We supply components to household appliance brands and have our own tool room and assembly lines. Several of these brands now ask for a complete robot vacuum that maps rooms with a laser, sweeps, sucks and wet-mops in one pass. Its main units should be built and tested on separate lines before they meet.

The buyers live in flats with hard floors, rugs and door sills, often with pets. The robot works daily without supervision. It must find furniture without marking it, stay off stairs, and stop its drives when lifted. The owner empties dust and refills water with the robot standing on the floor, and clears hair from the main pick-up opening without tools. A parked robot must not wet the floor.

It charges on our present dock. The dock has two sprung contacts 64 mm apart, 50 mm behind the robot's nose, which work 6.5 to 9.5 mm above the floor and give 19 V, 1 A.

IEC 60335-2-2 applies, with IEC 62133 for the battery and Class 1 of IEC 60825-1 for the laser.

| Target | Value |
|---|---|
| Yearly volume | 200,000 |
| Body length and width, without brushes | at most 370 mm |
| Height | at most 105 mm |
| Circle swept by the body when turning on the spot | at most 410 mm |
| Unswept distance to the point of a square room corner | at most 15 mm |
| Mass | at most 3.5 kg |
| Speed | at least 0.25 m/s |
| Door sill | 15 mm |
| Dust | at least 500 ml |
| Water | 250 ml |
| Suction | 2 kPa |
| Supply, rated power | 14.4 V, 40 W |
| Run time, quiet mode | 3 h |
| Factory cost | at most €90 |

The designer's answer:

**Loads.** At the 3.5 kg limit the robot weighs 34 N, so a drive wheel may carry 17 N. A knock at 0.3 m/s brings 0.16 J.

**1. A plan that reaches corners and still turns**

A round body at the 370 limit leaves 77 mm between itself and a room corner, and would need brush arms of about 90. A sharp 330 square turning about its axle sweeps 484 mm, which is too much. I take a 330 rounded square with sides of R320 and corners of R130. It leaves 58 mm and sweeps 370. The brush hubs lie 108 to each side and 101 ahead of the middle; bristles reaching 77 stop 9 mm short of the corner.

**2. Nothing tall under the scanner**

The scanner must see over the lid, so it sets the height. Putting the 19 mm battery pack between roller and scanner would raise the top from 94.5 to about 113. The pack therefore lies across the front with the main board above it. The fan stands in the right rear corner.

**3. One drawer for dust and water**

A bin under a top hatch plus a separate tank needs two openings and two latches. One module with the bin above and the tank below slides out rearward while the robot stands. The bin's right side tapers by 6 degrees, so it squeezes the fan duct's gasket by 1 mm only over the last 9 mm or so and scrubs it no longer than that. Bin and lid are PC, as the lid's hooks bend at every emptying, with 1.5 × 1.4 × 1.1/13.4² = 1.3% strain. Whether they last isn't shown: the sharp corners beside their roots need radii, then an endurance test.

**4. Wheels that follow when the belly rides up**

The underside lies about 8 mm above the floor. A 15 mm sill lifts it by 7, and fixed wheels would hang in the air. Each wheel sits on a gear case that swings 22 degrees, a 26 mm drop. A spring pulling 14 N, 36 above the pivot, presses the wheel, 68 behind it, down with 14 × 36/68 = 7 N when it is up, and with less as it drops.

- Need: a 66 mm wheel on the sill's edge takes 17 N × 33 mm × sin 57° = 0.47 N·m.
- Supply: a brushed motor held to 0.6 A through 58.6:1 gives 14.4 V/628 rad/s × 0.6 A × 58.6 × 0.78 = 0.63 N·m.
- Teeth: 0.63 N·m/13.5 mm = 47 N on the output gear, hence glass-filled nylon there.
- Bushes: they are 10.6 apart, and the wheel overhangs one, the gear the other. At the motor's limit, weight and tooth push put (17 × 10.5 + 47 × 15.5)/10.6 = 86 N on the outer one, or 3.4 MPa on 5 × 5 mm; traction and the teeth's spreading force raise this by about a tenth.

A worm would save stages but waste about half the motor's power. A bought metal planetary drive works against the cost aim; four stages of moulded spur gears serve it.

**5. A roller that floats, with its motor**

The roller housing hangs on two trunnions 44 ahead of the roller and moves from 1 degree down to 5 up. Motor and 5:1 belt ride along, so belt tension doesn't change. At 1,100 rpm and an expected 0.04 N·m the roller needs 4.6 W from a 9 W motor. A silicone bellows joins the moving throat to the fixed bin mouth.

**6. Only air crosses the water joint**

A wick drips when parked, and a water pump needs a wet coupling at the drawer. Instead the tank has no vent. A small pump in the chassis blows air in, and water leaves by two slit valves that open at 20 mbar; 22 mm of water gives only 2.2. The mop plate floats on two stainless springs and unclips for dry work.

**7. Scanner drive beside the axis**

The axis is needed for the coils and the light that carry power and data to the head. The motor therefore stands 46 to the side and drives by a round belt, 4.9:1. The head turns on one thin 17 × 26 bearing. The fixed turret round it takes kicks on three posts.

**8. Feeling and seeing**

The whole front slides 3 mm. Vanes break two light barriers after 1.3, without the force a switch would add. Flared slots turn a corner knock into rearward travel, and two buffers end it. Four drop sensors look for stairs; a switch at each swing arm reports lifting.

**9. Supply and leads**

Four cells hold 14.4 V × 3.35 Ah = 48 Wh. Brushed motors serve everywhere except the fan, whose speed justifies a brushless one. Daily runs of 3 h make 1,100 h a year, a life that the brushed motors' makers must confirm. Leads run to sockets round the main board, with slack at the swing arms and the roller housing. Loops at the top shell and the pack let these lift before unplugging.

**Making, at 200,000 a year**

- Top shell, wheel and bottom covers, gear cases, tank: moulded ABS, walls mostly about 2, with draft; slides form the upright openings.
- Chassis and battery door: moulded PC-ABS V0, because they enclose the pack.
- Gears: moulded; PA6 pinions on the motor shafts, acetal clusters on steel pins, PA6-GF30 output gears on the axles.
- Tyres, roller blades, floor lip: TPE moulded onto their carriers, which saves assembly.
- Bellows, valves, plug, switch flap: moulded silicone.
- Axles and caster stem: cold-headed steel. Charging pads: stamped brass, nickel-plated.
- Gaskets, inlet flap, mop cloth: die-cut.
- Bought: motors, fan, pump, ranging core, pack, sensors, bearings, belts, filter, mat.

**Assembly and service**

1. Build and test wheel modules, roller unit, scanner, top and rear module separately.
2. Fit pads, drop sensors, caster and side drives to the chassis.
3. Add roller unit, wheel modules, fan and duct.
4. Add pump, sensors, boards and scanner; plug in all leads but the top's and the pack's.
5. Screw on the top from below, then fit bumper springs, bumper and lower band.
6. Fit bottom cover, pack, door and brushes; slide in the module.

For hair, two finger latches free the roller's guard, and the roller tilts off its square drive dog. The pack lies behind two screws.

**Check**

| Target | Verdict |
|---|---|
| 200,000 a year | the processes suit it, as most pieces that aren't bought are moulded; line capacity to be tested |
| Body 370 | met: 330 wide, 330.5 long |
| Height 105 | met: 94.5 |
| Turning 410 | met: 370 |
| Corner 15 | met: 9, with straight bristles; wear will add to it |
| Mass 3.5 kg | about 3.0 estimated; to be weighed |
| 0.25 m/s | 6,000/58.6 rpm gives 0.35 unloaded, about 0.3 expected in use, but 0.24 with the pack down to 12 V, which calls for faster gearing; to be tested |
| Sill 15 | to be tested: torque suffices, grip is uncertain: from rest at the edge it takes a friction of tan 57° = 1.5, more than plain rubber gives, so the tread must hook the edge or be made coarser; the front edge clears 19.8 |
| Dust 500 ml | met: front 117 × 84 × 40 plus rear 7,000 mm² × 28 is about 590 |
| Water 250 ml | not shown yet: 178 + 89, less about 7 for fittings, is 260. With only the front held up for filling, water would rise to the lower edge of the filler's hole, and the 31 × 246 × 8 mm above it would keep 61 ml of air and leave about 200. The filler therefore lies 13 from the tank's left wall, and the left front corner is held up, at 45 degrees or more: the triangle above the hole, 32.5 high, keeps 32.5² × 8 mm, about 8 ml, and leaves 252. The quick guide must show this. As 2 ml over rests on an estimate, the exact volume must be worked out, and the tank enlarged if it falls short |
| Suction 2 kPa | to be tested: 0.55 × 1.2 × 58² = 2.2 kPa, before losses |
| 14.4 V, 40 W | to be tested once the controller's limit works: fan and wheels take 1.9 A, 27 W, and the electronics about 7 (1.2 A at 5 V, and the converter's loss), which leaves 6 W for the roller and side brushes. At full speed these would take 13 and bring the total to 47, so the controller slows them to less than half speed; what that costs in pick-up is to be tested |
| 3 h | missed as drawn: it needs a quiet mode of 16 W, but the electronics take 7, the wheels 6 and the slowed roller and side brushes 6, which is 19 before the fan turns. The quiet mode must cut these further, or the pack must grow, for which its bay has no room yet and must be enlarged; full power lasts 1.2 h |
| Dock | met: pads 64 apart, 7.6 above the floor, spanning 50 behind the nose |
| Emptying, hair | met: drawer and roller latches need no tools; the side brushes are held by a screw each |
| Furniture, stairs, lifting | sensors provided. Braking from 0.3 m/s at a grip of 0.6 takes 8 mm, but the bumper has 1.7 left once it trips, so the controller must slow the robot before contact; marks and stops at stairs to be tested |
| Parked dry | to be met on the dock by a waterproof mat in the box; missed anywhere else, where the mop's damp cloth rests on the floor until the owner unclips it. That stays open: the mop needs a powered lift, which would also keep rugs dry. Drips must be expected too: a sealed tank warmed by 6 °C also reaches 20 mbar, so it needs an air relief for parking. The mat catches both. It lies under the robot and the dock, so that pads and contacts rise alike; it is 400 wide and reaches 350 behind the contacts, where the robot ends at 280. It adds to the cost |
| Standards | to be tested; ranging core bought as Class 1 |
| Cost €90 | not costed; a priced parts list, mat included, is due before release; served by brushed motors, moulded gears and overmoulding |

The acetal pinion before the output gear bears the same 47 N on weaker teeth: more than the output gear's 55 MPa, where acetal lasts at about 30. The cluster gears must become glass-filled nylon or wider, and repeated stalls then need an endurance test.

**Mat and power limit**

Neither has a shape in the model that follows: the mat lies in the box, and the limit is software. Both hold up the release. Without the mat a parked robot wets the floor, and the limit must work before the rating is tested.

design.py (build123d, millimetres) builds the pieces and their assembly, and ends with product, the parts list, where each made piece names the folder of its shop programs. Its other words: bodies: what moves as one, the first standing still; joins: how the copies of a body hold; joints: a tree, each at 0 in the pose drawn; stops: copies that meet at the end of a range; couples: gears, screws, belts and cables; followers: pushed along until they touch; rolls: how it runs on the floor; springs: their two ends; cables: drawn only; order: each copy with the way it comes from, and how far; show: about six seconds of the product at work; along: threaded on before the wire is fixed; bends: pressed aside as the other moves; limbs: a latch, tab or flap that bends as part of its piece; yearly: how many are made in a year; spec: the ratings, loads, sizes and flows of such a product; drives: what moves each axis; tools: tool points with their payload. Part 1 of 5:

FILE: design.py
"""Laser-navigating robot vacuum and mop. The bumper looks to -y; +x is the robot's left."""
import math

from build123d import *


# Mouldings
WALL, STOUT, RIB, DRAFT = 2, 2.5, 1.6, 0.6
COVE, STOUT_COVE = 0.8, 1.2  # radii of the inside corners between walls
PILOT, CLEAR, BOSS_D = 2.3, 3.2, 6  # for 2.9 screws in plastic
SMALL_PILOT, SMALL_CLEAR, SWITCH_PILOT = 1.75, 2.5, 1.4  # for 2.2 and 1.8 screws
SHUT_OFF = 4  # the lean of edges along which a mould's halves shut on each other

# Plan of the body: a rounded square of eight arcs
HALF, SIDE_R, CORNER_R = 165, 320, 130
CORNER_AT = (HALF - SIDE_R + math.sqrt(2 * (SIDE_R - CORNER_R) ** 2 - (SIDE_R - HALF) ** 2)) / 2

# Heights, and the skin as (inset from the plan, height)
SOLE, BELLY, SKIRT, SHELF, CREASE, LAND, LID_TOP = 8, 10, 20, 22, 69.5, 74, 75
DECK, DECK_TOP, LINTEL = 70.3, 72.8, 68.4
SKIN = [(0, SKIRT), (0.6, CREASE - 0.5), (1.2, CREASE + 0.2), (15, LAND)]
NOSE = [(7.6, SHELF), (8.2, 67), (16, 71.1), (20.8, 71.1), (20.9, DECK_TOP)]  # the shell under the bumper
SEAM_Y, SEAM_LEAN, SEAM_GAP = -1, 0.65, 8.5
TRIM_OUT, TRIM_IN = 21, 25
FLUTE_Z, FLUTE_PITCH, FLUTES, FLUTE_W, FLUTE_FRONT, FLUTE_REAR = 31.5, 8.5, 4, 5, -7, 72
FLAP_ANGLE, FLAP_Z, FLAP_W, FLAP_H, FLAP_R = 28.5, 48, 30, 31, 9
BAND_TOP, BUMPER_FOOT, WINDOW_FOOT, WINDOW_TOP, WINDOW_END = 36.6, 37, 42, 67.5, -35.5
STUD_RING, STUDS = 112, 4  # studs that locate the bonded lid

# Turret, rise and keys
TURRET_Y, TURRET_TOP, TURRET_R, TURRET_FOOT_R, SLOT_FOOT, SLOT_TOP, POST_ANGLE = -5, 94.5, 33, 38, 79, 86, 49
RISE, RISE_REACH, RISE_SIDE, RISE_RING = 2.6, 83, 60, 43
TURRET_PEG_R = 41
KEY_Y, KEY_R, KEY_POST, KEY_TRAVEL, KEY_PLAY = -89, 21, 10, 0.25, 0.3
LAMP_AT = (-31.5, -90)
KEY_BOARD_Z, KEY_BOARD_HOLES = 58.8, [(-28, KEY_Y + 10), (28, KEY_Y - 10)]

# Bumper mounting
BUMPER_TRAVEL, BAND_SCREW_X, GUIDE_X, BUMPER_SPRING_X, BUMPER_SPRING_Z = 3, (-112, -20, 20, 112), (-139, 0, 139), 38, 27.8
BUMPER_SWAY, SWITCH_Z, RIM_INSET, RIM_TOP = 1.8, 34, 14, 62
BAND_SCREW_INSET, BAND_CUP_D, BAND_CUP_BORE, BAND_CUP_DEEP = 6.5, 8.2, 6.1, 2.5  # the band's screws lie sunk in cups, clear of a sill
BUMP_SENSOR, BUMP_TRIP, BUMP_EAR, BUMP_SLOT = (57, -141), 1.3, (6.5, 6), (3.7, 8.7)  # its beam, the travel that breaks it, its ears from the beam, its slot's heights

# Wheel modules
WHEEL_X, AXLE_Y, WHEEL_R, WHEEL_W, RIM_R = 118, 12, 33, 18, 29
MODULE, PINION_T, CLUSTER_T, OUTPUT_T, SHIFT, BACKLASH = 0.6, 12, 30, 45, 0.3, 0.1
STAGE = MODULE * (PINION_T + CLUSTER_T) / 2
TRAIN = 3 * STAGE + MODULE * (PINION_T + OUTPUT_T) / 2
CASE_X, CASE_TILT, CASE_WALL, CASE_SPLIT, CASE_W = 128.5, 11.5, 1.8, 11.5, 19.7
GEAR_FOOT, GEAR_STEP, GEAR_FACE, CLUSTER_L, END_PLAY = 2.4, 3.6, 3, 7.8, 0.2
PIVOT, LUG, CASE_PEG, CASE_EARS = (-10, -20), (-11.5, 16.5), (42, 17), [(0, -18.5), (28, 15.5), (30, -15.5)]  # from the motor's axis, along the train
LID_SLOT = 0.5  # the gear lid's slots are so much longer than wide
ARM_DROP, ARM_SPRING_X, ARM_SPRING_END, LIFT_SWITCH_X, PIVOT_PIN_L, TYRE_ROOM, BLISTER_WALL = 22, 135, (36, 62), 99.4, 65, 2.6, 1.5
COVER_X, COVER_STEP, COVER_Y, COVER_TOP, COVER_WALL, COVER_BEVEL = (89.5, 152), (104.5, -21), (-65, 50), 69.1, 2.4, 140.5
STOP_X, STOP_L, STOP_COLLAR, STOP_WEB = (125.1, 127.6), 24, 5, (-8.3, 12)  # the lower stop's gusset in the cover; the arm's collar that strikes it, and where its web ends
COVER_EARS, COVER_NOTCH = [(99, -13), (99, 42), (102, -70)], (94, 104, 57)

# Main roller
ROLLER_Y, ROLLER_Z, ROLLER_R, ROLLER_X, CORE_R, CHEVRON = -18, 19.2, 19.2, (-75.5, 72), 11, 4
HOOD_R, HOOD_X, HOOD_FOOT = 20.6, (-82, 76), 9
FLOAT_Y, FLOAT_Z, FLOAT_DOWN, FLOAT_UP, TRUNNION_D, SADDLE_X = -62, 24, 1, 5, 6, (-85.3, 79.3)
BELT_PITCH, MOTOR_PULLEY_T, ROLLER_PULLEY_T, BELT_X, BELT_W = 1.5, 11, 55, 80.6, 4
ROLLER_MOTOR = (-50, 49)
BELT_COVER_EARS = [(-62.3, 61.3), (-7.9, 36.8)]
THROAT_W, THROAT_Z, THROAT_END, SLEEVE_L = 66, (24.5, 41.5), 11, 5.5
INLET_FRAME_Y, INLET_FRAME_HALF, INLET_EAR = (26, 28), 40.7, (39.5, 22)
CLIP_X, CLIP_Z, CLIP_W, CATCH_REACH, GUARD_HOOK_W = (-61, 59.5), 19, 12, 9.4, 9

# Side brushes and caster
BRUSH_AT, BRUSH_R, BRUSH_ARM_R, BRUSH_HUB_R, BRUSH_Z, BRUSH_RAKE, BRUSH_ANGLES = (108, -101), 77, 24, 11, 5.7, 10, (-88, -75)
BRUSH_MOTOR, BRUSH_EARS, BRUSH_BOX_Z = (86.5, -106.5), [(94, -87), (82, -122.5)], 16
CASTER_Y, CASTER_WELL_R, CASTER_ROOF, CASTER_R, CASTER_TRAIL, SOCKET_SLIT = -122, 19.5, 31, 10, 6, 1.2
SOCKET_BORE, SOCKET_LIPS = 4.05, 3.3  # the caster's socket, and the gap between its lips
GATE_NICK = (1.5, 0.5)  # width and depth, in the roller's crown

# Rear module
BAY_FRONT, BAY_HALF, WING_Y, MODULE_HALF, BIN_RIM, BIN_WALL = 30, 77, 115, 124, 64.8, 2.3
TANK_FRONT, TANK_HALF, TANK_TOP, TANK_WALL, CLOTH_T = 58, 125, 19.7, 1.8, 3
WEDGE, SHELF_OPEN, HUMP_HALF, HUMP_TOP = 6, 58, 100, 34  # the taper of the bin's right side, and the tank's hump under the bin
TANK_SCREWS, HUMP_SCREW, FILLER, TETHER, DRIPS = [(-30, 70), (30, 70)], (0, 130), (110, 85), 15, [(-50, 100), (50, 100)]
PUMP_AT, PUMP_FOOT, PUMP_W, PORT_Z, VALVE_D = (87.2, 41.1), 11.6, 12, 14, 6
VALVE_BORE, VALVE_FLANGE = 2.8, 0.8  # the bore grips the pump's nozzle; its lead-in is only as deep as the flange
MOP_T, MOP_RIM, MOP_CLIP_HALF, MOP_CLIP_Z = 1.5, 1.8, 25, (16.5, 19.5)
MOP_DROP, MOP_LIFT, MOP_NOSE, MOP_HOOK_X, MOP_SPRING_AT, MOP_SPRING_TOP = 1.5, 2, (51.6, 61), 45, (80, 104), 16
LATCH_HALF, LATCH_BACK, LATCH_FACE, LATCH_TRAVEL, LATCH_PLAY, LATCH_SPRING = 21, 145, 161.6, 3, 0.45, (149.6, 44, 64)
LATCH_RIB_X, LATCH_RIB_GAP, LATCH_FRONT = 12, 0.05, LATCH_BACK + 0.3  # latch and well meet on narrow ribs without draft, so it stays upright and holds the module on its seals
FILTER_X, FILTER_Y, FILTER_WALL = (-55, -45), (46, 108), (1.3, 1.1)
HINGE_Y, HINGE_Z, HINGE_X, LID_UNDER, LID_HOOK_X, BIN_MAGNET = 25.9, BIN_RIM, 58, 65.8, 103, (60, 36.4)
TAPE_AT, TAPE_SIZE = [(-56, 73), (0, 143), (56, 73)], (110, 20, 0.8)

# Fan, laser and electrics
FAN_AT, FAN_Z, DUCT_Z, DUCT_W, DUCT_EARS = (-112, 81.8), (24.1, 45), (47.1, 63.3), 38, [(-85, 55), (-145.6, 72)]
EXHAUST_Y, EXHAUST_ANGLE = 52.5, 11
LASER_Z, LASER_MOTOR_X, LASER_BELT_Z, LASER_BELT_R, LASER_PULLEY_R = 61, -46, 66.5, 27, 5.5
LASER_POSTS = [(-46, 18), (46, 18), (-22, -52.5), (22, -52.5)]
CORE_SCREWS, HOOD_SCREWS, EYE_X, EYE_Z = [(-18, 2), (18, 2)], [(0, 19), (0, -20)], 11, 82.5
PACK_Y, PACK_SIZE, PACK_ROOF, DOOR_SCREW = -78.5, (134, 38, 19), 30.5, (76, -88)
SOLE_SCREWS = [(53, -109), (96, 20), (41, 39)]
CUP_D, CUP_ROOM, CUP_CLEAR = 9.1, 0.9, 3.7  # the covers' screw cups: their room in the chassis and round the screws takes up the two mouldings' shrinkage
GATE_PAD = (18.5, -107.5)
BOARD_T, MAIN_BOARD_Z, MAIN_BOARD_BOX = 1.6, 45, (-66, 66, -129, -68)
MAIN_BOARD_HOLES = [(-58, -121), (58, -121), (-58, -76), (58, -76)]
SENSOR_BOARD_Z, SENSOR_BOARD_HOLES = 50, [(-24, -140), (24, -140)]
IR_PAIRS, IR_CELLS = [(-37.5, -50.5), (6.5, -6.5), (37.5, 50.5)], (5.4, 8)  # x of each emitter and its receiver; widths of their tunnels
IR_BACK, IR_INSET, IR_ROOF = -142, 8, 62
SHELL_SCREWS, TOWER_TOP = [(72, -129), (96, 2), (85.5, 105.4)], 44
DROP_SENSORS, DROP_Z, WALL_SENSOR = [(38, -133), (126, -72)], 20.5, (-126, -94, 48)
WALL_SENSOR_ANGLE = 34
PAD_AT, PAD_SIZE, PAD_T, PAD_TAB = (32, -113.5), (14, 16), 0.4, 9
SPEAKER_AT, MAIN_SWITCH, REED_AT, REED_L = (139, 65), (130, 94, 48), (BIN_MAGNET[0], 24.5), 20
LEAD_Z, BACK_ROW, FRONT_ROW, SIDE_ROW = 58.5, -71.8, -125.2, 62
SOCKETS = {  # on the main board: x, y, turn, pins, pitch
    "battery": (-45.3, BACK_ROW, 0, 5, 2.5), "fan": (-31, BACK_ROW, 0, 4, 2), "laser": (-13.5, BACK_ROW, 0, 5, 2), "main switch": (0, BACK_ROW, 0, 4, 2.5),
    "speaker": (10.4, BACK_ROW, 0, 2, 2), "bin switch": (17.5, BACK_ROW, 0, 2, 2), "pump": (24.6, BACK_ROW, 0, 2, 2), "roller": (32.5, BACK_ROW, 0, 2, 2.5), "keys": (46, -85, 90, 5, 2),
    "pads": (0, FRONT_ROW, 0, 2, 2), "sensors": (-17.5, FRONT_ROW, 0, 6, 2), "wall": (-39.4, FRONT_ROW, 0, 3, 2),
    **{f"{side} {what}": (s * x, y, turn, pins, 2) for side, s in (("left", 1), ("right", -1)) for what, x, y, turn, pins in (
        ("wheel", SIDE_ROW, -90.3, 90, 8), ("drop", SIDE_ROW, -104.6, 90, 3), ("brush", SIDE_ROW, -112.9, 90, 2), ("front drop", 30, FRONT_ROW, 0, 3), ("bump", 48.6, FRONT_ROW, 0, 3))}}
SENSOR_SOCKET, KEY_SOCKET, RADIO_AT, ANTENNA_AT = (-9, -137.1), (33, -85), (30, -110), (8, -131)

# Bought units, from their data sheets
MICRO_HX = -5.4  # lever's hinge along x
MICRO_HY = 5.3  # lever's hinge above the mounting holes
MICRO_REACH = 28  # lever's length from its hinge
MICRO_LIFT = 12.5  # lever's slope at rest
MICRO_WIDE = 3.2  # lever width
MICRO_L = 12.8  # case length
MICRO_H = 6.5  # case height
MICRO_T = 5.8  # case thickness
MICRO_BELOW = 1.5  # mounting holes above the case's foot
MICRO_PITCH = 6.5  # between the mounting holes
MICRO_HOLE = 2  # mounting hole
MICRO_PX = -1.5  # plunger from the middle, along x
MICRO_PD = 1.6  # plunger diameter
MICRO_TX = [-5.08, 0, 5.08]  # terminals along x
MICRO_TERM_W = 1.2  # terminal width
MICRO_TERM_L = 3.5  # terminal length
MICRO_TERM_T = 0.5  # terminal thickness
MICRO_TURN = 10.5  # the lever's whole travel
MICRO_PRESSED = 5.3  # the lever's tip when worked: it switches at 8.3, and the long leaf bends to take the rest
ROCKER_SWITCH_L = 21  # rim length, in front of the panel
ROCKER_SWITCH_W = 15  # rim width
ROCKER_SWITCH_RIM = 2  # rim thickness
ROCKER_SWITCH_CUT_L = 19.2  # cut-out length
ROCKER_SWITCH_CUT_W = 13  # cut-out width
ROCKER_SWITCH_PANEL_MIN = 0.8  # thinnest panel
ROCKER_SWITCH_PANEL_MAX = 2.5  # thickest panel
ROCKER_SWITCH_DEPTH = 12.5  # body depth behind the panel's front, without the tabs
ROCKER_SWITCH_TILT = 10  # tilt of the rocker to either side
ROCKER_SWITCH_TAB_W = 4.8  # width of the push-on tabs
ROCKER_SWITCH_TAB_L = 7.5  # length of the tabs
ROCKER_SWITCH_TABS = [[0, 0], [7, 0]]  # tabs' places, x and y
SPEAKER_D = 20  # outside diameter
SPEAKER_H = 4  # depth over all
SPEAKER_RIM = 1.6  # width of the gasket on the rim
SPEAKER_RIM_H = 0.5  # gasket thickness
SPEAKER_TRAY = 2  # basket depth, rim to floor
SPEAKER_FLOOR = 14.6  # diameter of the basket's floor
SPEAKER_CUP = 10  # magnet cup diameter
SPEAKER_VENT = 1.6  # vents in the floor
DC_MOTOR_D = 24.4  # can diameter
DC_MOTOR_FLATS = []  # thickness over the can's flats; none if it is round
DC_MOTOR_BODY = 12.3  # length of the can and its end cap
DC_MOTOR_CAP = 2.5  # length of the end cap
DC_MOTOR_TABS = 2.5  # length of the terminals behind it
DC_MOTOR_SHAFT = 2  # shaft diameter, round
DC_MOTOR_SHAFT_L = 8  # shaft's end from the front
DC_MOTOR_BOSS = 6  # boss round the shaft, diameter
DC_MOTOR_BOSS_H = 1.2  # boss height
DC_MOTOR_SCREWS = [-8.5, 8.5]  # threads in the front from the middle, along x; none if it is clamped
DC_MOTOR_THREAD = 2  # their thread
DC_MOTOR_VENTS = []  # cooling windows in the can, height; none if closed
LEVER_TIP = MICRO_HX + MICRO_REACH

SIDES = (1, -1)
CUT, KEEP = Mode.SUBTRACT, Mode.INTERSECT
FOOT = (Align.CENTER, Align.CENTER, Align.MIN)
ACROSS = Plane.YZ  # sketched in (y, z), extruded along x
ALONG = Plane.XZ  # sketched in (x, z), extruded along -y


# ---------------------------------------------------------------- sketches and features

def both(places):
    return [(s * x, y) for x, y in places for s in SIDES]


def polar(r, angle, centre=(0, 0)):
    return centre[0] + r * math.cos(math.radians(angle)), centre[1] + r * math.sin(math.radians(angle))


def edge_y(x, inset):
    """How far the plan reaches fore or aft at x."""
    x = abs(x)
    if x < CORNER_AT * (SIDE_R - inset) / (SIDE_R - CORNER_R):
        return HALF - SIDE_R + math.sqrt((SIDE_R - inset) ** 2 - x ** 2)
    return CORNER_AT + math.sqrt((CORNER_R - inset) ** 2 - (x - CORNER_AT) ** 2)


def plan_arcs():
    """Centre, radius, start and sweep of the plan's eight arcs."""
    a = math.degrees(math.asin(CORNER_AT / (SIDE_R - CORNER_R)))
    for turn in range(0, 360, 90):
        yield polar(HALF - SIDE_R, turn), SIDE_R, turn - a, 2 * a
        yield polar(CORNER_AT * math.sqrt(2), turn + 45), CORNER_R, turn + a, 90 - 2 * a


def plan(inset):
    with BuildSketch() as sketch:
        with BuildLine():
            for centre, r, start, sweep_by in plan_arcs():
                CenterArc(centre, r - inset, start, sweep_by)
        make_face()
    return sketch.sketch


def walled(profile, closed=False):
    """The profile (inset, height, and a radius if that corner is round) revolved round each arc of the plan: a ring if closed, else a full body."""
    faces = [] if closed else [plan(i).face().moved(Pos(Z=z)) for i, z in (profile[0], profile[-1])]
    for centre, r, start, sweep_by in plan_arcs():
        points = [(*polar(r - i, start, centre), z) for i, z, *_ in profile]
        outline = Wire.make_polygon(points, close=closed)
        for point, corner in zip(points, profile):
            if len(corner) > 2:
                outline = outline.fillet_2d(corner[2], outline.vertices().sort_by_distance(point)[:1])
        faces += [Face.revolve(edge, sweep_by, Axis((*centre, 0), (0, 0, 1))) for edge in outline.edges()]
    return Solid(Shell(faces)).fix().clean()


def oblong(x0, x1, y0, y1, r=0.0):
    with BuildSketch() as sketch:
        with Locations(((x0 + x1) / 2, (y0 + y1) / 2)):
            RectangleRounded(abs(x1 - x0), abs(y1 - y0), r) if r else Rectangle(abs(x1 - x0), abs(y1 - y0))
    return sketch.sketch


def oblongs(places, w, h, r=0.0):
    return [oblong(x - w / 2, x + w / 2, y - h / 2, y + h / 2, r) for x, y in places]


def figure(points, r=0.0):
    with BuildSketch() as sketch:
        Polygon(*points, align=None)
        if r:
            fillet(sketch.vertices(), r)
    return sketch.sketch


def link(p, rp, q, rq):
    """Two circles and the tangents between them."""
    way = math.degrees(math.atan2(q[1] - p[1], q[0] - p[0]))
    a = math.degrees(math.acos((rp - rq) / math.dist(p, q)))
    with BuildSketch() as sketch:
        with BuildLine():
            CenterArc(p, rp, way + a, 360 - 2 * a)
            CenterArc(q, rq, way - a, 2 * a)
            for s in SIDES:
                Line(polar(rp, way + s * a, p), polar(rq, way + s * a, q))
        make_face()
    return sketch.sketch


def merged(shapes, less=(), within=None):
    with BuildSketch() as sketch:
        for shape in shapes:
            add(shape)
        for shape in less:
            add(shape, mode=CUT)
        if within:
            add(within, mode=KEEP)
    return sketch.sketch


def disc(at, d):
    with BuildSketch() as sketch:
        with Locations(at):
            Circle(d / 2)
    return sketch.sketch


def slot(at, d, longer):
    """A hole that is drawn out along x."""
    with BuildSketch() as sketch:
        with Locations(at):
            SlotOverall(d + longer, d)
    return sketch.sketch


def prisms(sketches, z0, z1, draft=DRAFT, on=Plane.XY, r=0.0):
    """Sketches extruded from z0 to z1, narrowing toward z1 by the draft; r rounds the edges of that end."""
    solids = []
    for sketch in sketches if isinstance(sketches, list) else [sketches]:
        for face in sketch.faces():
            solid = Solid.extrude(face.moved(Pos(Z=z0)), (0, 0, z1 - z0))
            if draft:
                sides = [f for f in solid.faces() if abs(f.normal_at().Z) < 0.01]
                solid = solid.draft(sides, Plane((0, 0, z0), z_dir=(0, 0, z1 - z0)), draft)
            if r:
                solid = solid.fillet(r, solid.edges().group_by(Axis.Z)[-1 if z1 > z0 else 0])
            solids.append(solid.moved(on.location))
    return solids


def pad(sketches, z0, z1, draft=DRAFT, mode=Mode.ADD, on=Plane.XY, r=0.0):
    add(prisms(sketches, z0, z1, draft, on, r), mode=mode)


def pocket(sketches, z0, z1, draft=DRAFT, on=Plane.XY, r=0.0):
    pad(sketches, z0, z1, draft, CUT, on, r)


def cones(places, d, z0, z1, draft=DRAFT, on=Plane.XY, r=0.0):
    """Round posts from their root z0 to their tip z1, where they are d across."""
    root = d + 2 * abs(z1 - z0) * math.tan(math.radians(draft))
    return prisms([disc(at, root) for at in places], z0, z1, draft, on, r)


def posts(places, d, z0, z1, draft=DRAFT, mode=Mode.ADD, on=Plane.XY, r=0.0):
    add(cones(places, d, z0, z1, draft, on, r), mode=mode)


def holes(places, d, z0, z1, draft=0.0, on=Plane.XY):
    posts(places, d, z0, z1, draft, CUT, on)


def tapered(side, xs, wide, z0, z1):
    """Hooks at xs from their side view (y, z); they are so wide at z0, and narrow toward z1 by the lean of a shut-off."""
    return [prisms(side, x - wide, x + wide, 0, on=ACROSS)[0] & prisms(oblong(x - wide / 2, x + wide / 2, -200, 200), z0, z1, SHUT_OFF)[0] for x in xs]


def lead_in(at, d, mouth, deep, on=Plane.XY):
    """A chamfer at the mouth of a bore; deep has the sign of the way in."""
    holes([at], d - 0.1, mouth, mouth + deep, 45, on)


def boss_holes(places, back, tip, d=BOSS_D, pilot=PILOT, deep=9.0, mode=CUT):
    """The pilot holes of screw bosses on a wall whose far face is at back; tall ones are cored from that face."""
    way = math.copysign(1, tip - back)
    tall = abs(tip - back) > deep + 5
    posts(places, pilot, tip, tip - way * (deep if tall else abs(tip - back) - 1.4), 0, mode)
    if tall:
        posts(places, d - 2.8, back, tip - way * (deep + 1.5), DRAFT, mode)


def bosses(places, back, tip, d=BOSS_D, pilot=PILOT, deep=9.0):
    posts(places, d, back + math.copysign(1.2, tip - back), tip)
    boss_holes(places, back, tip, d, pilot, deep)


def ribs(xs=(), along_y=(), ys=(), along_x=()):
    """Ribs at both signs of x: those that run fore and aft, and those that run across."""
    return merged([oblong(x - RIB / 2, x + RIB / 2, *along_y) for x in sorted({s * x for x in xs for s in SIDES})]
                  + [oblong(s * along_x[0], s * along_x[1], y - RIB / 2, y + RIB / 2) for y in ys for s in SIDES])


def turned(profile, mode=Mode.ADD, at=(0, 0)):
    """A closed profile (radius, height) revolved about an upright axis."""
    face = Face(Wire.make_polygon([(at[0] + r, at[1], z) for r, z in profile]))
    revolve(face, Axis((*at, 0), (0, 0, 1)), mode=mode)


def inside_corners(part, where=lambda middle: True):
    """The edges at which two faces meet in a sharp hollow corner; where picks among them by their middle."""
    met, corners = {}, []
    for face in part.faces():
        for edge in face.edges():
            if edge not in met:
                met[edge] = face
            elif where(middle := edge @ 0.5) and face.normal_at(middle).cross(met[edge].normal_at(middle)).dot(edge % 0.5) < -0.6:
                corners.append(edge)
    return corners


def sharp_vertices(sketch):
    """The vertices at which a sketch's outline has a kink."""
    edges = sketch.wire().order_edges()
    return [sketch.vertices().sort_by_distance(b @ 0)[0] for a, b in zip(edges, edges[1:] + edges[:1]) if (a % 1).get_angle(b % 0) > 10]


def at_height(z):
    return lambda point: abs(point.Z - z) < 0.01


def coved(walls, level, r=STOUT_COVE, floor=None):
    """Walls that stand on a floor at this level."""
    footed = []
    for wall in walls:
        box = wall.bounding_box()
        patch = merged([oblong(box.min.X - r - 0.1, box.max.X + r + 0.1, box.min.Y - r - 0.1, box.max.Y + r + 0.1)], within=floor)
        solid = wall + prisms(patch, level - 0.5, level, 0)
        footed.append(solid.fillet(r, inside_corners(solid, at_height(level))))
    return footed


def mirrored(part, about):
    with BuildPart() as other:
        add(part)
        mirror(about=about, mode=Mode.REPLACE)
    return other.part


# ---------------------------------------------------------------- shell, lid, turret and bumper

FLAP_PLANE = Plane((CORNER_AT, CORNER_AT, FLAP_Z), x_dir=(*polar(1, FLAP_ANGLE + 90), 0), z_dir=(*polar(1, FLAP_ANGLE), 0))
TURRET_AT = (0, TURRET_Y)
STUD_PLACES = [polar(STUD_RING, 360 * (k + 0.5) / STUDS) for k in range(STUDS)]
TURRET_PEGS = [polar(TURRET_PEG_R, 90 + 120 * k, TURRET_AT) for k in range(3)]
KEY_POSTS = [(0, KEY_Y + s * KEY_POST) for s in SIDES]
KEY_FLANGE = DECK_TOP - KEY_PLAY
KEY_PINS = [(x, KEY_Y + s * 6) for s in SIDES for x in (-14, 14)]
BAND_SCREWS = [(x, -edge_y(x, BAND_SCREW_INSET)) for x in BAND_SCREW_X]
BAND_FOOT = SKIRT - 0.2
BAND_SEAT, BAND_CUP_TOP = BAND_FOOT + BAND_CUP_DEEP, SHELF - 0.3 + BAND_CUP_DEEP
GUIDE_PEGS = [(x, -edge_y(x, 8.7)) for x in GUIDE_X]
SPRING_TAB_Y, SPRING_SEAT_Y = -edge_y(BUMPER_SPRING_X, 5.2), -edge_y(BUMPER_SPRING_X, RIM_INSET - 0.6)


def skin_at(inset):
    return walled([(inset + i, z) for i, z in SKIN[:2]])


def seam_slope(by, half=175):
    """All that lies this far before the seam's lean on the flanks."""
    y = SEAM_Y - by
    return prisms(figure([(y - SEAM_LEAN * CREASE, 0), (y + SEAM_LEAN * 15, CREASE + 15), (-200, CREASE + 15), (-200, 0)]), -half, half, 0, on=ACROSS)[0]


def ahead(by):
    """All that lies this far before the seam between shell and bumper."""
    y = SEAM_Y - by
    with BuildPart() as room:
        add(seam_slope(by))
        pad(figure([(170, y + 3), (143, y - 10.5), (-143, y - 10.5), (-170, y + 3), (-170, -190), (170, -190)]), 0, 80, 0, KEEP)
    return room.part


def flute_outlines(width, front=None):
    zs = [FLUTE_Z + k * FLUTE_PITCH for k in range(FLUTES)]
    return [link((front or FLUTE_FRONT + SEAM_LEAN * (z - FLUTE_Z) + FLUTE_W / 2, z), width / 2, (FLUTE_REAR - FLUTE_W / 2, z), width / 2) for z in zs]


def flap_opening(less=0.0):
    """The flap's outline, drawn square to the robot's length."""
    y, wide = polar(CORNER_R, FLAP_ANGLE, (CORNER_AT, CORNER_AT))[1], FLAP_W * math.cos(math.radians(FLAP_ANGLE))
    return prisms(oblongs([(y, FLAP_Z)], wide - less, FLAP_H - less, FLAP_R - less / 2), 125, 200, 0, on=ACROSS)[0]


def shell_room():
    return walled([(STOUT, SKIRT - 1), (STOUT + 0.6, 67.5, STOUT_COVE), (15.4, 71.5), (18.3, 71.5), (18.4, DECK)]) - ahead(-2.6)


def nose_opening():
    """The shell is open behind the bumper; the wall's ends lean."""
    return prisms(oblong(-200, 200, -200, -42), SKIRT - 1, 65, SHUT_OFF)[0]


def bay_mouth():
    return prisms(oblong(-MODULE_HALF - 0.8, MODULE_HALF + 0.8, 100, 200), SKIRT - 1, LINTEL)[0]


def make_top_shell():
    under_nose = walled([(9.6, SKIRT - 1), (10.2, 65.8, WALL), (16.5, 69.1), (22.6, 69.1), (22.7, DECK)])
    with BuildPart() as flutes:
        for s in SIDES:
            pad(flute_outlines(FLUTE_W), s * 170, s * 150, 0, on=ACROSS)
        add(skin_at(0.8), mode=CUT)
    with BuildPart() as shell:
        add(walled(SKIN))
        add(ahead(0), mode=CUT)
        add(walled([(20.6, DECK_TOP), (20.4, LAND + 1)]), mode=CUT)  # bed of trim ring and lid
        add(walled(NOSE))
        fillet(inside_corners(shell.part, lambda p: SHELF + 10 < p.Z < CREASE - 10), STOUT_COVE)  # the step behind the bumper's ends
        add(shell_room(), mode=CUT)
        add(under_nose, mode=CUT)
        add(walled([(1.2, SKIRT - 1), (1.25, SHELF + 0.1)]), mode=CUT)  # rebate for the chassis
        add([nose_opening(), bay_mouth()], mode=CUT)
        add(flutes.part, mode=CUT)
        pocket(flute_outlines(3.4, 34), -170, -150, 0, on=ACROSS)  # exhaust slots in the right flank
        add(flap_opening() - skin_at(1), mode=CUT)  # the flap lies in a rebate
        add(flap_opening(1.6) & prisms(oblong(-30, 30, -30, 30), CORNER_R - 6, CORNER_R + 2, 0, on=FLAP_PLANE)[0], mode=CUT)
        pad(oblong(-12, 12, LATCH_BACK + 6.75, LATCH_BACK + 10), 72, LINTEL)  # keeper of the latch
        holes([TURRET_AT], 2 * TURRET_R, DECK, DECK_TOP)
        posts([(0, KEY_Y)], 2 * KEY_R + 8, DECK + 0.5, 67.6)  # well of the keys
        holes([(0, KEY_Y)], 2 * KEY_R + 4.4, DECK_TOP, 69.4, DRAFT)
        holes(KEY_POSTS, 3.7, 69.4, 67.6)
        holes(KEY_PINS, 2.3, 69.4, 67.6)
        holes(STUD_PLACES + TURRET_PEGS + [LAMP_AT], 3.2, DECK, DECK_TOP)
        holes([LAMP_AT], 6, DECK_TOP - 1, DECK_TOP)
        front_ribs = merged([ribs((54, 72, 90, 108), (-150, -71), (-71, -106), (44, 150)), ribs(ys=[-122], along_x=(0, 150))], within=plan(24))
        pad([front_ribs, merged([ribs((87, 104, 121), (54, 105), (54, 80), (87, 130))], within=plan(24))], DECK + 0.5, 66)
        bosses(both(SHELL_SCREWS), DECK_TOP, TOWER_TOP, BOSS_D + 0.5)
        bosses(KEY_BOARD_HOLES, DECK_TOP, KEY_BOARD_Z + BOARD_T, 5, SMALL_PILOT)
    return shell.part


def rise(top):
    """The three-pointed rise, standing on the height top."""
    def ring(z, tip, half, shoulder, waist):
        edges = []
        for turn in (90, 210, 330):
            at = lambda along, across, more=0: Vector(along, across, z).rotate(Axis.Z, turn + more) + Vector(*TURRET_AT)
            edges += [Edge.make_three_point_arc(at(tip - 2, -half), at(tip, 0), at(tip - 2, half)),
                      Edge.make_three_point_arc(at(tip - 2, half), at(*shoulder[0]), at(*shoulder[1])),
                      Edge.make_three_point_arc(at(*shoulder[1]), at(waist, 0, 60), at(shoulder[1][0], -shoulder[1][1], 120)),
                      Edge.make_three_point_arc(at(shoulder[1][0], -shoulder[1][1], 120), at(shoulder[0][0], -shoulder[0][1], 120), at(tip - 2, -half, 120))]
        return Wire(edges)
    foot = ring(top - 0.3, RISE_REACH + 1, 21, [(63.8, 33.2), (44.2, 43.5)], RISE_SIDE + 0.5)
    crown = ring(top + RISE, RISE_REACH - 2, 16.5, [(56, 21.8), polar(RISE_RING, 39)], RISE_RING)
    return Solid.make_loft([foot, crown], ruled=True)


def make_lid():
    with BuildPart() as lid:
        add(walled([(TRIM_IN + 2.2, DECK_TOP), (TRIM_IN + 2.2, 73.8), (TRIM_IN, 73.8), (TRIM_IN, LID_TOP - 0.4), (TRIM_IN + 0.6, LID_TOP)]))
        add(rise(LID_TOP))
        with Locations(TURRET_AT):
            with PolarLocations(57.5, 3, 90), Locations((0, 0, LID_TOP + RISE)):
                Box(29, 1.4, 1, mode=CUT)  # a fine groove along each arm
        add(rise(DECK_TOP - 0.1), mode=CUT)
        fillet(inside_corners(lid.part, at_height(DECK_TOP - 0.1 + RISE)), WALL)  # under the rise's tips
        holes([TURRET_AT], 2 * TURRET_PEG_R + 6.6, DECK_TOP, 74.4)  # room for the turret's flange
        holes([TURRET_AT], 2 * TURRET_FOOT_R + 0.6, DECK_TOP, LID_TOP + RISE)
        holes([(0, KEY_Y)], 2 * KEY_R + 0.4, DECK_TOP, LID_TOP)
        holes([LAMP_AT], 1.5, DECK_TOP, LID_TOP)
        pocket(oblong(-3, 3, TRIM_IN - HALF - 1, TRIM_IN - HALF + 1.8), LID_TOP, DECK_TOP, 0)  # pry notch
        posts(STUD_PLACES, 3, DECK_TOP, DECK, 0)
    return lid.part


def make_trim_ring():
    with BuildPart() as ring:
        add(walled([(TRIM_OUT, DECK_TOP), (TRIM_OUT, LAND + 0.3), (TRIM_OUT + 1, LID_TOP - 0.2), (TRIM_IN - 0.1, LID_TOP), (TRIM_IN - 0.1, 73.8),
                    (TRIM_IN + 2, 73.8), (TRIM_IN + 2, DECK_TOP)], closed=True))
    return ring.part


def make_turret():
    r, foot = TURRET_R, TURRET_FOOT_R
    side = [(r - 1.6, SLOT_FOOT - 1), (r + 3, SLOT_FOOT - 4), (r + 3, SLOT_FOOT - 0.1), (r + 1.7, SLOT_FOOT - 0.1), (r + 1.6, SLOT_TOP + 0.3), (r - 1, SLOT_TOP + 3), (r - 1.7, SLOT_TOP + 3)]
    web = prisms(figure(side), -2, 2, 0, on=ALONG)[0] & prisms(oblong(r - 4, r + 6, -1.4, 1.4), SLOT_TOP + 4, DECK_TOP)[0]  # each post runs inward, to bear a kick
    edge = prisms(figure([(r + 1, SLOT_FOOT - 0.5), (r + 3.4, SLOT_FOOT - 0.5), (r + 1.7, SLOT_TOP + 0.3), (r + 1, SLOT_TOP + 0.3)]), -1.25, 1.25, 0, on=ALONG)[0]
    with BuildPart() as turret:
        turned([(r + 2.6, DECK_TOP), (TURRET_PEG_R + 3, DECK_TOP), (TURRET_PEG_R + 3, 74.4), (foot, 74.4), (foot - 0.1, SLOT_FOOT - 1), (foot - 1, SLOT_FOOT), (r + 2.5, SLOT_FOOT)])
        turned([(r - 0.8, SLOT_TOP), (r + 1.8, SLOT_TOP), (r + 0.4, TURRET_TOP - 0.7), (r - 0.5, TURRET_TOP - 0.7), (r - 0.55, TURRET_TOP - 2), (r - 2, TURRET_TOP - 2), (r - 2, TURRET_TOP - 3)])
        add([post.rotate(Axis.Z, POST_ANGLE + 120 * k) for k in range(3) for post in (web, edge)])
        posts([(x, y - TURRET_Y) for x, y in TURRET_PEGS], 3, DECK_TOP, DECK, 0)  # pegs that clock it
    return turret.part


def make_turret_top():
    r = TURRET_R - 0.7
    with BuildPart() as top:
        turned([(0, -2), (r, -2), (r, -0.8), (r - 2.4, 0), (r - 3.6, 0), (r - 4, -0.2), (0, -0.2)])
    return top.part


def make_key():
    face = merged([disc((0, 0), 2 * KEY_R)], [oblong(-30, 30, -30, 0.15), oblong(-17.5, 17.5, -0.7, 0.7, 0.6)])
    flange = merged([disc((0, 0), 2 * KEY_R + 3.6)], [oblong(-30, 30, -30, 0.7), disc((0, 0), 2 * KEY_R - 3)])
    pins = [(x, y - KEY_Y) for x, y in KEY_PINS[:2]]
    with BuildPart() as key:
        pad(face, KEY_FLANGE, LID_TOP, 0)
        pad(flange, KEY_FLANGE, KEY_FLANGE - 1.2, 0)
        posts([(0, KEY_POST)], 3.4, KEY_FLANGE, KEY_BOARD_Z + BOARD_T + 5, 0)  # rests on its switch
        posts(pins, 3.2, KEY_FLANGE, 69.4 + KEY_TRAVEL + KEY_PLAY)  # overload stops
        posts(pins, 2, KEY_FLANGE, 67, 0)
    return key.part


def make_light_pipe():
    """Carries the Wi-Fi lamp's light to the lid."""
    foot = KEY_BOARD_Z + BOARD_T + 2
    with BuildPart() as pipe:
        turned([(0, foot), (1.35, foot), (1.5, DECK_TOP - 1), (2.4, DECK_TOP - 1), (2.4, DECK_TOP), (0.7, DECK_TOP), (0.65, LID_TOP), (0, LID_TOP)])
    return pipe.part


def make_switch_flap():
    own = lambda solid: solid.moved(FLAP_PLANE.location.inverse())
    layer = lambda less, z0, z1: own(flap_opening(less)) & prisms(oblong(-30, 30, -30, 30), CORNER_R + z0, CORNER_R + z1, 0)[0]
    with BuildPart() as flap:
        add((layer(0.1, -4, 2) & own(skin_at(-0.2))) - own(skin_at(1)))
        add(layer(1.65, -4, 2) & own(skin_at(0.5)))
        add(layer(0.4, -5.4, -4))  # bead that snaps behind the wall
        add(layer(5.4, -6, -2.8), mode=CUT)
    return flap.part


def window_field(more, half=175):
    """The window's side view, drawn across the whole body."""
    low, high = WINDOW_FOOT - 0.3 - more, WINDOW_TOP + 0.3 + more
    foot, tip = Vector(WINDOW_END - 0.75 * (WINDOW_TOP - WINDOW_FOOT) + more, low), Vector(WINDOW_END + more, high)
    along, up = Vector(-10, 0), (tip - foot).normalized()
    with BuildSketch() as sketch:
        with BuildLine():
            Polyline(tip + along, (-190, high), (-190, low), foot + along * 0.7)
            Bezier(foot + along * 0.7, foot, foot + up * 7)
            Line(foot + up * 7, tip - up * 11)
            Bezier(tip - up * 11, tip, tip + along)
        make_face()
    return prisms(sketch.sketch, -half, half, 0, on=ACROSS)[0]


def window_band(more):
    """The window, or with more its recess: a bevelled strip of the skin, 2 thick."""
    low, high, out = WINDOW_FOOT - more, WINDOW_TOP + more, 5 * more
    return walled([(0.27 - out, low - out / 6), (0.6 - out, high + out / 6), (2.58, high - 0.35), (2.27, low + 0.35)], closed=True) & window_field(more)


def sensor_windows():
    """Each emitter and each receiver has an opening of its own; the wall sensor's ends squarely across the flank."""
    eyes = oblongs([(x, 56.5) for pair in IR_PAIRS for x in pair], 9, 13, 2)
    x, y, z = WALL_SENSOR
    return prisms(eyes, 170, 60, 1, on=ALONG) + prisms(oblong(x - 32, x - 2, z, z + 12, 3), 170, -y - 10, 1, on=ALONG)


BUMPER_LEDGE = WINDOW_FOOT - 1


def make_bumper():
    room = lambda wall: walled([(wall, BUMPER_FOOT - 1), (wall + 0.4, 67.4 + wall * 0.3, WALL), (13, 71.3), (17.4, 71.6), (17.5, LAND + 1)])
    with BuildPart() as fittings:
        posts(BAND_SCREWS, BOSS_D - 0.3, BUMPER_LEDGE + 1, BAND_CUP_TOP)  # the band's screw bosses
        pad([figure([(x - 3.1, y), (x + 3.1, y), (x + 3.1, -edge_y(x + 3.1, 3)), (x - 3.1, -edge_y(x - 3.1, 3))]) for x, y in BAND_SCREWS], BUMPER_FOOT, BUMPER_LEDGE + 1, 0)
        pad([oblong(x - 5, x + 5, SPRING_TAB_Y - 2.2, SPRING_TAB_Y + 0.15) for x in (BUMPER_SPRING_X, -BUMPER_SPRING_X)], BUMPER_LEDGE + 1, BUMPER_SPRING_Z - 3.2)  # spring seats
        posts(both([(BUMPER_SPRING_X, BUMPER_SPRING_Z)]), 4, 1 - SPRING_TAB_Y, -SPRING_TAB_Y - 3, on=ALONG)
        vanes = merged([oblong(x - 6, x + 6, -170, y - BUMP_TRIP) for x, y in both([BUMP_SENSOR])], within=plan(3))
        pad(vanes, BUMPER_LEDGE + 1, SWITCH_Z + BUMP_SLOT[0] + 1.6, 0)  # they break the sensors' beams, and touch nothing
        add(walled([(0, BUMPER_LEDGE + 0.7), (20, BUMPER_LEDGE), (20, 50), (0, 50)], closed=True), mode=CUT)
        holes(BAND_SCREWS, PILOT, BAND_CUP_TOP, BAND_CUP_TOP + 9)
        holes(BAND_SCREWS, PILOT - 0.3, BAND_CUP_TOP + 9, BUMPER_LEDGE - 1.6, DRAFT)
    with BuildPart() as bumper:
        add(walled(SKIN))
        add(ahead(SEAM_GAP), mode=KEEP)
        pocket(oblong(-180, 180, -180, 20), 0, BUMPER_FOOT, 0)
        add(room(3.9), mode=CUT)
        add(room(2.2) - ahead(SEAM_GAP + 24), mode=CUT)
        add(window_band(0.15), mode=CUT)
        add(sensor_windows(), mode=CUT)
        add(fittings.part)
    return bumper.part


def make_window():
    with BuildPart() as window:
        add(window_band(0))
    return window.part


BAND_OUTSIDE, BAND_INSIDE = [(0.4, BAND_TOP), (-0.5, BAND_TOP - 3)], [(2.05, SHELF - 0.3, COVE), (1.85, 23), (1.7, BAND_TOP)]


def make_lower_band():
    low, r = BAND_FOOT, BAND_CUP_D / 2
    cups = [link((x, y), r, polar(BAND_SCREW_INSET, math.degrees(math.atan2(y, x)), (x, y)), r) for x, y in BAND_SCREWS]
    with BuildPart() as band:
        add(walled([*BAND_OUTSIDE, (-0.3, 23.5), (0.6, 21), (3, low), (10.7, low), (10.7, SHELF - 0.3), *BAND_INSIDE], closed=True))
        add(ahead(SEAM_GAP), mode=KEEP)
        pocket(merged([plan(5)], within=oblong(-170, 170, COVER_Y[0] - 9, 0)), low - 1, SHELF, 0)  # clear of the wheel covers
        pad(merged(cups, within=plan(1.5)), SHELF - 0.5, BAND_CUP_TOP)  # screw cups, tied to the wall
        holes(BAND_SCREWS, BAND_CUP_BORE, low, BAND_SEAT, DRAFT)
        holes(BAND_SCREWS, CLEAR, BAND_SEAT, BAND_CUP_TOP)
        posts(GUIDE_PEGS, 3.4, SHELF - 0.5, 25.5)  # pegs that ride in the chassis
    return band.part


# ---------------------------------------------------------------- rear module: bin, tank and mop

BIN_FOOT, BIN_FRONT, BIN_HALF, BIN_TOP = SHELF + 0.1, BAY_FRONT - 0.5, BAY_HALF - 1.5, LINTEL - 0.4
BIN_FLOOR, REAR_LIP, WING_FACE = BIN_FOOT + BIN_WALL, 1.7, WING_Y + 0.6
INLET = (-30, 30, 29, 42)  # x and z of the bin's mouth
OUTLET = (FAN_AT[1] - DUCT_W / 2 + WALL, FAN_AT[1] + DUCT_W / 2 - WALL, DUCT_Z[0] + WALL, DUCT_Z[1] - WALL)  # y and z


def bin_face(z):
    """The y of the bin's drafted front wall."""
    return BIN_FRONT + (BIN_TOP - z) * math.tan(math.radians(DRAFT))


def bin_side(y):
    """The x of the bin's tapered right side."""
    return (WING_FACE - y) * math.tan(math.radians(WEDGE)) - BIN_HALF


BIN_CHIN = BIN_FOOT + 2.1  # below this its front is chamfered, to find the bay
LID_OPENS = round(270 + math.degrees((bin_face(BIN_CHIN) - HINGE_Y - BIN_TOP + HINGE_Z) / (HINGE_Z - BIN_CHIN)), 1)  # it folds right over, onto the front wall
LID_HOOKS, HOOK_Z = (LID_HOOK_X, -LID_HOOK_X), 52.5


def bin_plan(inset, rear=0.0, r=3.4):
    front, wing, half = BIN_FRONT + inset, WING_FACE + inset, MODULE_HALF - inset
    corners = [(BIN_HALF - inset, front), (BIN_HALF - inset, wing), (half, wing), (half, 180), (-half, 180), (-half, wing), (bin_side(wing) + inset, wing), (bin_side(front) + inset, front)]
    return merged([figure(corners, r and max(r - inset, 1))], within=plan(0.6 + inset + rear))


def hump_plan(inset, half=HUMP_HALF, r=4.0):
    """The room under the bin's raised rear floor, or with an inset the tank's hump in it."""
    with BuildSketch() as sketch:
        add(oblong(inset - half, half - inset, WING_FACE + BIN_WALL + inset, 180))
        add(plan(0.6 + BIN_WALL + REAR_LIP + inset), mode=KEEP)
        fillet([v for v in sketch.vertices() if abs(abs(v.X) - half + inset) < 0.01], r - inset)
    return sketch.sketch


def dust_plan(rear=180.0):
    """The room for the dust, as far as rear: it leaves the latch's well and the filter's two walls standing."""
    r, (thick, more) = 1.8, FILTER_WALL
    walls = [link((-BAY_HALF, y), thick / 2, (FILTER_X[1] + 1.2, y), thick / 2) for y in (FILTER_Y[0] - more, FILTER_Y[1] + more)]
    with BuildSketch() as sketch:
        add(bin_plan(BIN_WALL, REAR_LIP, r=0))
        add(oblong(3.4 - MODULE_HALF, MODULE_HALF - 3.4, 0, rear), mode=KEEP)
        add([oblong(0.3 - LATCH_HALF, LATCH_HALF - 0.3, LATCH_BACK - 1.7, 180), *walls], mode=CUT)
        fillet(sharp_vertices(sketch), r)
    return sketch.sketch


def latch_mouth():
    """The latch's frame sits in this."""
    return prisms(oblong(-LATCH_HALF - 0.2, LATCH_HALF + 0.2, LATCH_FACE, 200), BIN_TOP, 37, 0.5)[0]

def make_bin():
    top, floor, step = BIN_TOP, BIN_FLOOR, HUMP_TOP + BIN_WALL
    with BuildPart() as box:
        pad(bin_plan(0), top, BIN_FOOT)
        pocket(dust_plan(), top, step, r=STOUT_COVE)
        pocket(dust_plan(WING_FACE - 0.3), top, floor, r=STOUT_COVE)  # behind this the floor steps up over the tank's hump
        pocket(hump_plan(0, MODULE_HALF - 3, 1.6), BIN_FOOT, HUMP_TOP, r=STOUT_COVE)
        pocket(oblong(2 - LATCH_HALF, LATCH_HALF - 2, LATCH_BACK, LATCH_FACE + 1.4, STOUT_COVE), top, step, 0.5, r=COVE)  # well of the latch
        pad(ribs([LATCH_RIB_X], (LATCH_BACK - 0.5, LATCH_FRONT - LATCH_RIB_GAP)), step, BIN_RIM, 0)  # its guide ribs
        add(latch_mouth(), mode=CUT)
        pocket(merged([oblong(-140, 140, 0, 180)], within=plan(0.6 + REAR_LIP)), top + 1, BIN_RIM, 0)  # the lid lies below the rear wall's edge
        pocket(figure([(BIN_FRONT, BIN_FOOT), (BIN_FRONT, BIN_CHIN + 0.3), (BIN_FRONT + 3.4, BIN_FOOT)]), -BAY_HALF, BAY_HALF, 0, on=ACROSS)
        catch = [(0.4, LID_UNDER), (-1.3, LID_UNDER), (-1.3, BIN_RIM), (-1.18, HOOK_Z), (0.4, HOOK_Z)]
        for x in LID_HOOKS:  # the lid lands on these ribs and hooks under them
            add(prisms(figure([(WING_FACE + y, z) for y, z in catch]), x - 8, x + 8, 0, on=ACROSS)[0] & prisms(oblongs([(x, WING_FACE)], 14, 6), LID_UNDER, HOOK_Z - 2)[0])
        posts([BIN_MAGNET], 9.6, floor - 0.5, BIN_FOOT + 5)  # the magnet lies outside the dust
        holes([BIN_MAGNET], 6.1, BIN_FOOT, BIN_FOOT + 3.1, DRAFT)
        posts([(0, LATCH_SPRING[0])], 5.7, step - 0.5, LATCH_SPRING[1])  # seat of its spring
        holes([(0, LATCH_SPRING[0])], 2.8, HUMP_TOP, LATCH_SPRING[1] - 1.6, DRAFT)
        posts([(0, LATCH_SPRING[0])], 3.6, LATCH_SPRING[1], LATCH_SPRING[1] + 4)
        for y, s in zip(FILTER_Y, (-1, 1)):  # grooves of the filter
            pad([oblong(x, x + t * 2.2, y + s * 1.4, y - s * 2.6) for x, t in zip(FILTER_X, (-1, 1))], floor - 0.5, BIN_RIM, 0.5)
        for s in SIDES:  # hinge lugs
            pad(merged([disc((HINGE_Y, HINGE_Z), 5.6), oblong(HINGE_Y, BIN_FRONT + 1, HINGE_Z - 2.8, HINGE_Z)]), s * HINGE_X, s * (HINGE_X + 4), 0, on=ACROSS)
            holes([(HINGE_Y, HINGE_Z)], 1.98, s * HINGE_X, s * (HINGE_X + 4), on=ACROSS)
        pocket(oblong(*INLET, 3), -BIN_FRONT + 1, -BIN_FRONT - 4, 0, on=ALONG)
        pocket(oblong(*OUTLET, 3), -BIN_HALF - 1, FILTER_X[0] - 6, 0, on=ACROSS)
        holes(TANK_SCREWS, CLEAR, BIN_FOOT, floor)
        holes([HUMP_SCREW], CLEAR, HUMP_TOP, step)
    return box.part


def lid_plan():
    return merged([bin_plan(0.5, REAR_LIP)], [oblong(1.9 - LATCH_HALF, LATCH_HALF - 1.9, LATCH_BACK - 0.1, 180)])


LID_HOOK_W, LID_WINDOW = 10.6, 0.65  # a hook's width at its root, and how far its window reaches behind the wing's face
LID_BARB = HOOK_Z - 0.05  # square and 1.1 deep; the finger tab below it is also its lead-in
LID_HOOK = [(WING_FACE + y, z) for y, z in ((-3, LID_UNDER), (-1.6, LID_UNDER), (-1.45, LID_BARB), (-0.1, LID_BARB), (-0.1, LID_BARB - 0.6), (-5.4, LID_BARB - 6), (-6.4, LID_BARB - 5), (-3.15, LID_BARB - 1.4))]


def hook_windows():
    """The mould forms the barbs through these."""
    return [oblong(x - LID_HOOK_W / 2, x + LID_HOOK_W / 2, WING_FACE - 1.6, WING_FACE + LID_WINDOW) for x in LID_HOOKS]


def lid_hooks(outline):
    """Both hooks from their side view; they taper toward their tips."""
    return tapered(figure(outline), LID_HOOKS, LID_HOOK_W, LID_UNDER, HOOK_Z - 7)


def make_bin_lid():
    axis = (HINGE_Y, HINGE_Z)
    knuckle = merged([disc(axis, 6.2), oblong(HINGE_Y, HINGE_Y + 3.1, HINGE_Z, BIN_TOP), oblong(HINGE_Y, BIN_FRONT + 1, LID_UNDER, BIN_TOP)])
    with BuildPart() as lid:
        pad(merged([lid_plan(), *[oblong(x - 7, x + 7, WING_FACE - 3, WING_FACE + 1) for x in LID_HOOKS]], hook_windows()), LID_UNDER, BIN_TOP, 0)
        pocket(figure([(BIN_FRONT, BIN_TOP), (BIN_FRONT, BIN_TOP - 1.6), (BIN_FRONT + 4.5, BIN_TOP)]), -BAY_HALF, BAY_HALF, 0, on=ACROSS)  # lead-in under the lintel
        for s in SIDES:
            pad(knuckle, s * (HINGE_X - 0.3), s * (HINGE_X - 7), 0, on=ACROSS)
            holes([axis], 2.2, s * (HINGE_X - 0.3), s * (HINGE_X - 7), on=ACROSS)
        add(lid_hooks(LID_HOOK))
        pad([oblong(-38, 68, y, y + RIB) for y in (60, 110)], LID_UNDER, LID_UNDER - 2.5, 0)  # stiffening ribs
    return lid.part


def make_lid_gasket():
    """Seals the rim, the latch's well and the top of the filter; squeezed from 1.5 to 1."""
    covered = [oblong(-LATCH_HALF - 2, LATCH_HALF + 2, LATCH_BACK - 4, 180), oblong(-BAY_HALF, FILTER_X[1] + 3, FILTER_Y[0] - 3, FILTER_Y[1] + 3)]
    with BuildPart() as gasket:
        pad(merged([lid_plan()], [merged([bin_plan(4, REAR_LIP)], covered)]), 0, 1.5, 0)
    return gasket.part


def make_inlet_flap():
    with BuildPart() as flap:
        pad(oblong(INLET[0] - 3, INLET[1] + 3, INLET[2] - 2, INLET[3] + 8, 2), 0, 0.5, 0)
    return flap.part


def make_latch():
    """The button is a recess: a finger presses its floor down, and pulls the module out by its lip."""
    half, top, (spring_y, foot, seat) = LATCH_HALF - 2.6, LATCH_SPRING[2] + 1.8, LATCH_SPRING
    back = spring_y + 4.4
    with BuildPart() as latch:
        pad(oblong(-half, half, LATCH_FRONT, LATCH_FACE - 0.1, 0.6), foot, top, 0.5)
        pad(ribs([LATCH_RIB_X], (LATCH_FRONT, LATCH_FRONT + 0.5)), foot, top, 0)  # these run on the well's ribs
        pocket(oblongs([(0, spring_y)], 8.2, 6.2, 2.5), foot, seat, 0.5)  # well of the spring
        pocket([oblong(s * 5.4, s * (half - 1.6), spring_y - 3.1, spring_y + 3.1, STOUT_COVE) for s in SIDES], foot, seat, 0.5, r=COVE)
        pad(oblong(-15.8, 15.8, LATCH_FACE - 1, LATCH_FACE + 2.6, 0.6), foot, 65, 0.5)  # the button
        pocket(merged([oblong(1.7 - half, half - 1.7, back, LATCH_FACE - 1.7, STOUT_COVE), oblong(-14, 14, back + 1, LATCH_FACE + 0.8)]), top, foot + 2, 0.5, r=COVE)
        pocket(oblong(-14, 14, back + 1, 170), top, foot + 6, 0.5)
        hook = [(LATCH_BACK + 3, top - 0.5), (LATCH_BACK + 6.8, top - 0.5), (LATCH_BACK + 6.7, LINTEL + 2), (LATCH_BACK + 6, LINTEL + 2), (LATCH_BACK + 3, LINTEL - 0.4)]
        pad(figure(hook), -8, 8, 0, on=ACROSS)
        posts([(0, spring_y)], 3.6, seat, seat - 4)
    return latch.part


def make_latch_frame():
    with BuildPart() as frame:
        pad(oblong(0.3 - LATCH_HALF, LATCH_HALF - 0.3, 37, BIN_TOP, 3), -LATCH_FACE, -LATCH_FACE - 3, 3, on=ALONG)
        pocket(oblong(-16.1, 16.1, 44 - LATCH_TRAVEL, 65, 0.5), -LATCH_FACE, -LATCH_FACE - 3, 0, on=ALONG)
        pad(oblong(-30, 30, LATCH_FACE, 180), BIN_TOP, 30, 0.5, KEEP)  # its back lies on the bin's drafted seat
    return frame.part


def tank_plan(inset):
    side = TANK_HALF - inset
    with BuildSketch() as sketch:
        add(oblong(-side, side, TANK_FRONT + inset, 180))
        add(plan(2.5 + inset), mode=KEEP)
        fillet([v for v in sketch.vertices() if abs(abs(v.X) - side) < 0.01], 14 - inset)
    return sketch.sketch


TANK_FOOT, MOP_TOP = SOLE + TANK_WALL, CLOTH_T + MOP_T
MOP_HOOKS, MOP_SPRINGS, MOP_NOSE_FOOT, MOP_NOSE_HALF = (MOP_HOOK_X, -MOP_HOOK_X), both([MOP_SPRING_AT]), 1.6, TANK_HALF - 12.5
PLUG_SEAT, PLUG_TAB, PLUG_TOP = TANK_TOP - 4.8, TANK_TOP - 1.8, TANK_TOP - 0.2


def filler_tray(more):
    """The plug lies sunk in this, with its tether ahead of it and a scoop for the finger behind."""
    x, y = FILLER
    return merged([link((x, y - TETHER), 5.3 + more, FILLER, 8.3 + more), link(FILLER, 8.3 + more, (x, y + 19), 8.3 + more)])


def make_tank():
    """It has no vent: water leaves only as the pump pushes air in. It is filled with its left front corner held up, so that little air stays above the filler."""
    roof, hump_roof = TANK_TOP - TANK_WALL, HUMP_TOP - TANK_WALL
    with BuildPart() as tank:
        pad(tank_plan(0), TANK_FOOT, TANK_TOP, 1)
        pad(merged([tank_plan(-1.1)], within=oblong(10 - MOP_CLIP_HALF, MOP_CLIP_HALF - 10, 150, 180)), TANK_FOOT, MOP_CLIP_Z[0] - MOP_DROP)  # the mop's clip hangs on this
        pad(hump_plan(0.4), TANK_TOP, HUMP_TOP, 1, r=TANK_WALL + COVE)
        fillet(inside_corners(tank.part, at_height(TANK_TOP)), COVE)
        pocket(tank_plan(TANK_WALL), TANK_FOOT, roof, 1, r=COVE)
        pocket(hump_plan(0.4 + TANK_WALL), roof, hump_roof, 1, r=COVE)
        posts(TANK_SCREWS, BOSS_D, roof + 0.5, 11)  # blind bosses for the bin
        posts(TANK_SCREWS, BOSS_D + 1, roof + 0.5, BIN_FOOT)
        holes(TANK_SCREWS, PILOT, BIN_FOOT, 12.6)
        posts([HUMP_SCREW], BOSS_D, hump_roof + 0.5, HUMP_TOP - 11)
        holes([HUMP_SCREW], PILOT, HUMP_TOP, HUMP_TOP - 9.5)
        pad(filler_tray(TANK_WALL), roof + 0.5, PLUG_SEAT - TANK_WALL, r=TANK_WALL)
        pocket(filler_tray(0), TANK_TOP, PLUG_SEAT, r=0.7)
        holes([FILLER], 11, PLUG_SEAT, PLUG_SEAT - TANK_WALL)
        posts([(FILLER[0], FILLER[1] - TETHER)], 3, PLUG_SEAT, PLUG_TOP)
        holes([(PUMP_AT[0], PORT_Z)], VALVE_D, 1 - TANK_FRONT, -TANK_FRONT - TANK_WALL - 0.5, on=ALONG)  # air port
        pad([oblong(x - 0.8, x + 0.8, 78, 112) for x in (-68, -25, 25, 68)], roof + 0.5, TANK_FOOT + 3)  # baffles
        fillet(inside_corners(tank.part, lambda p: at_height(roof)(p) or at_height(hump_roof)(p)), COVE)
    return tank.part
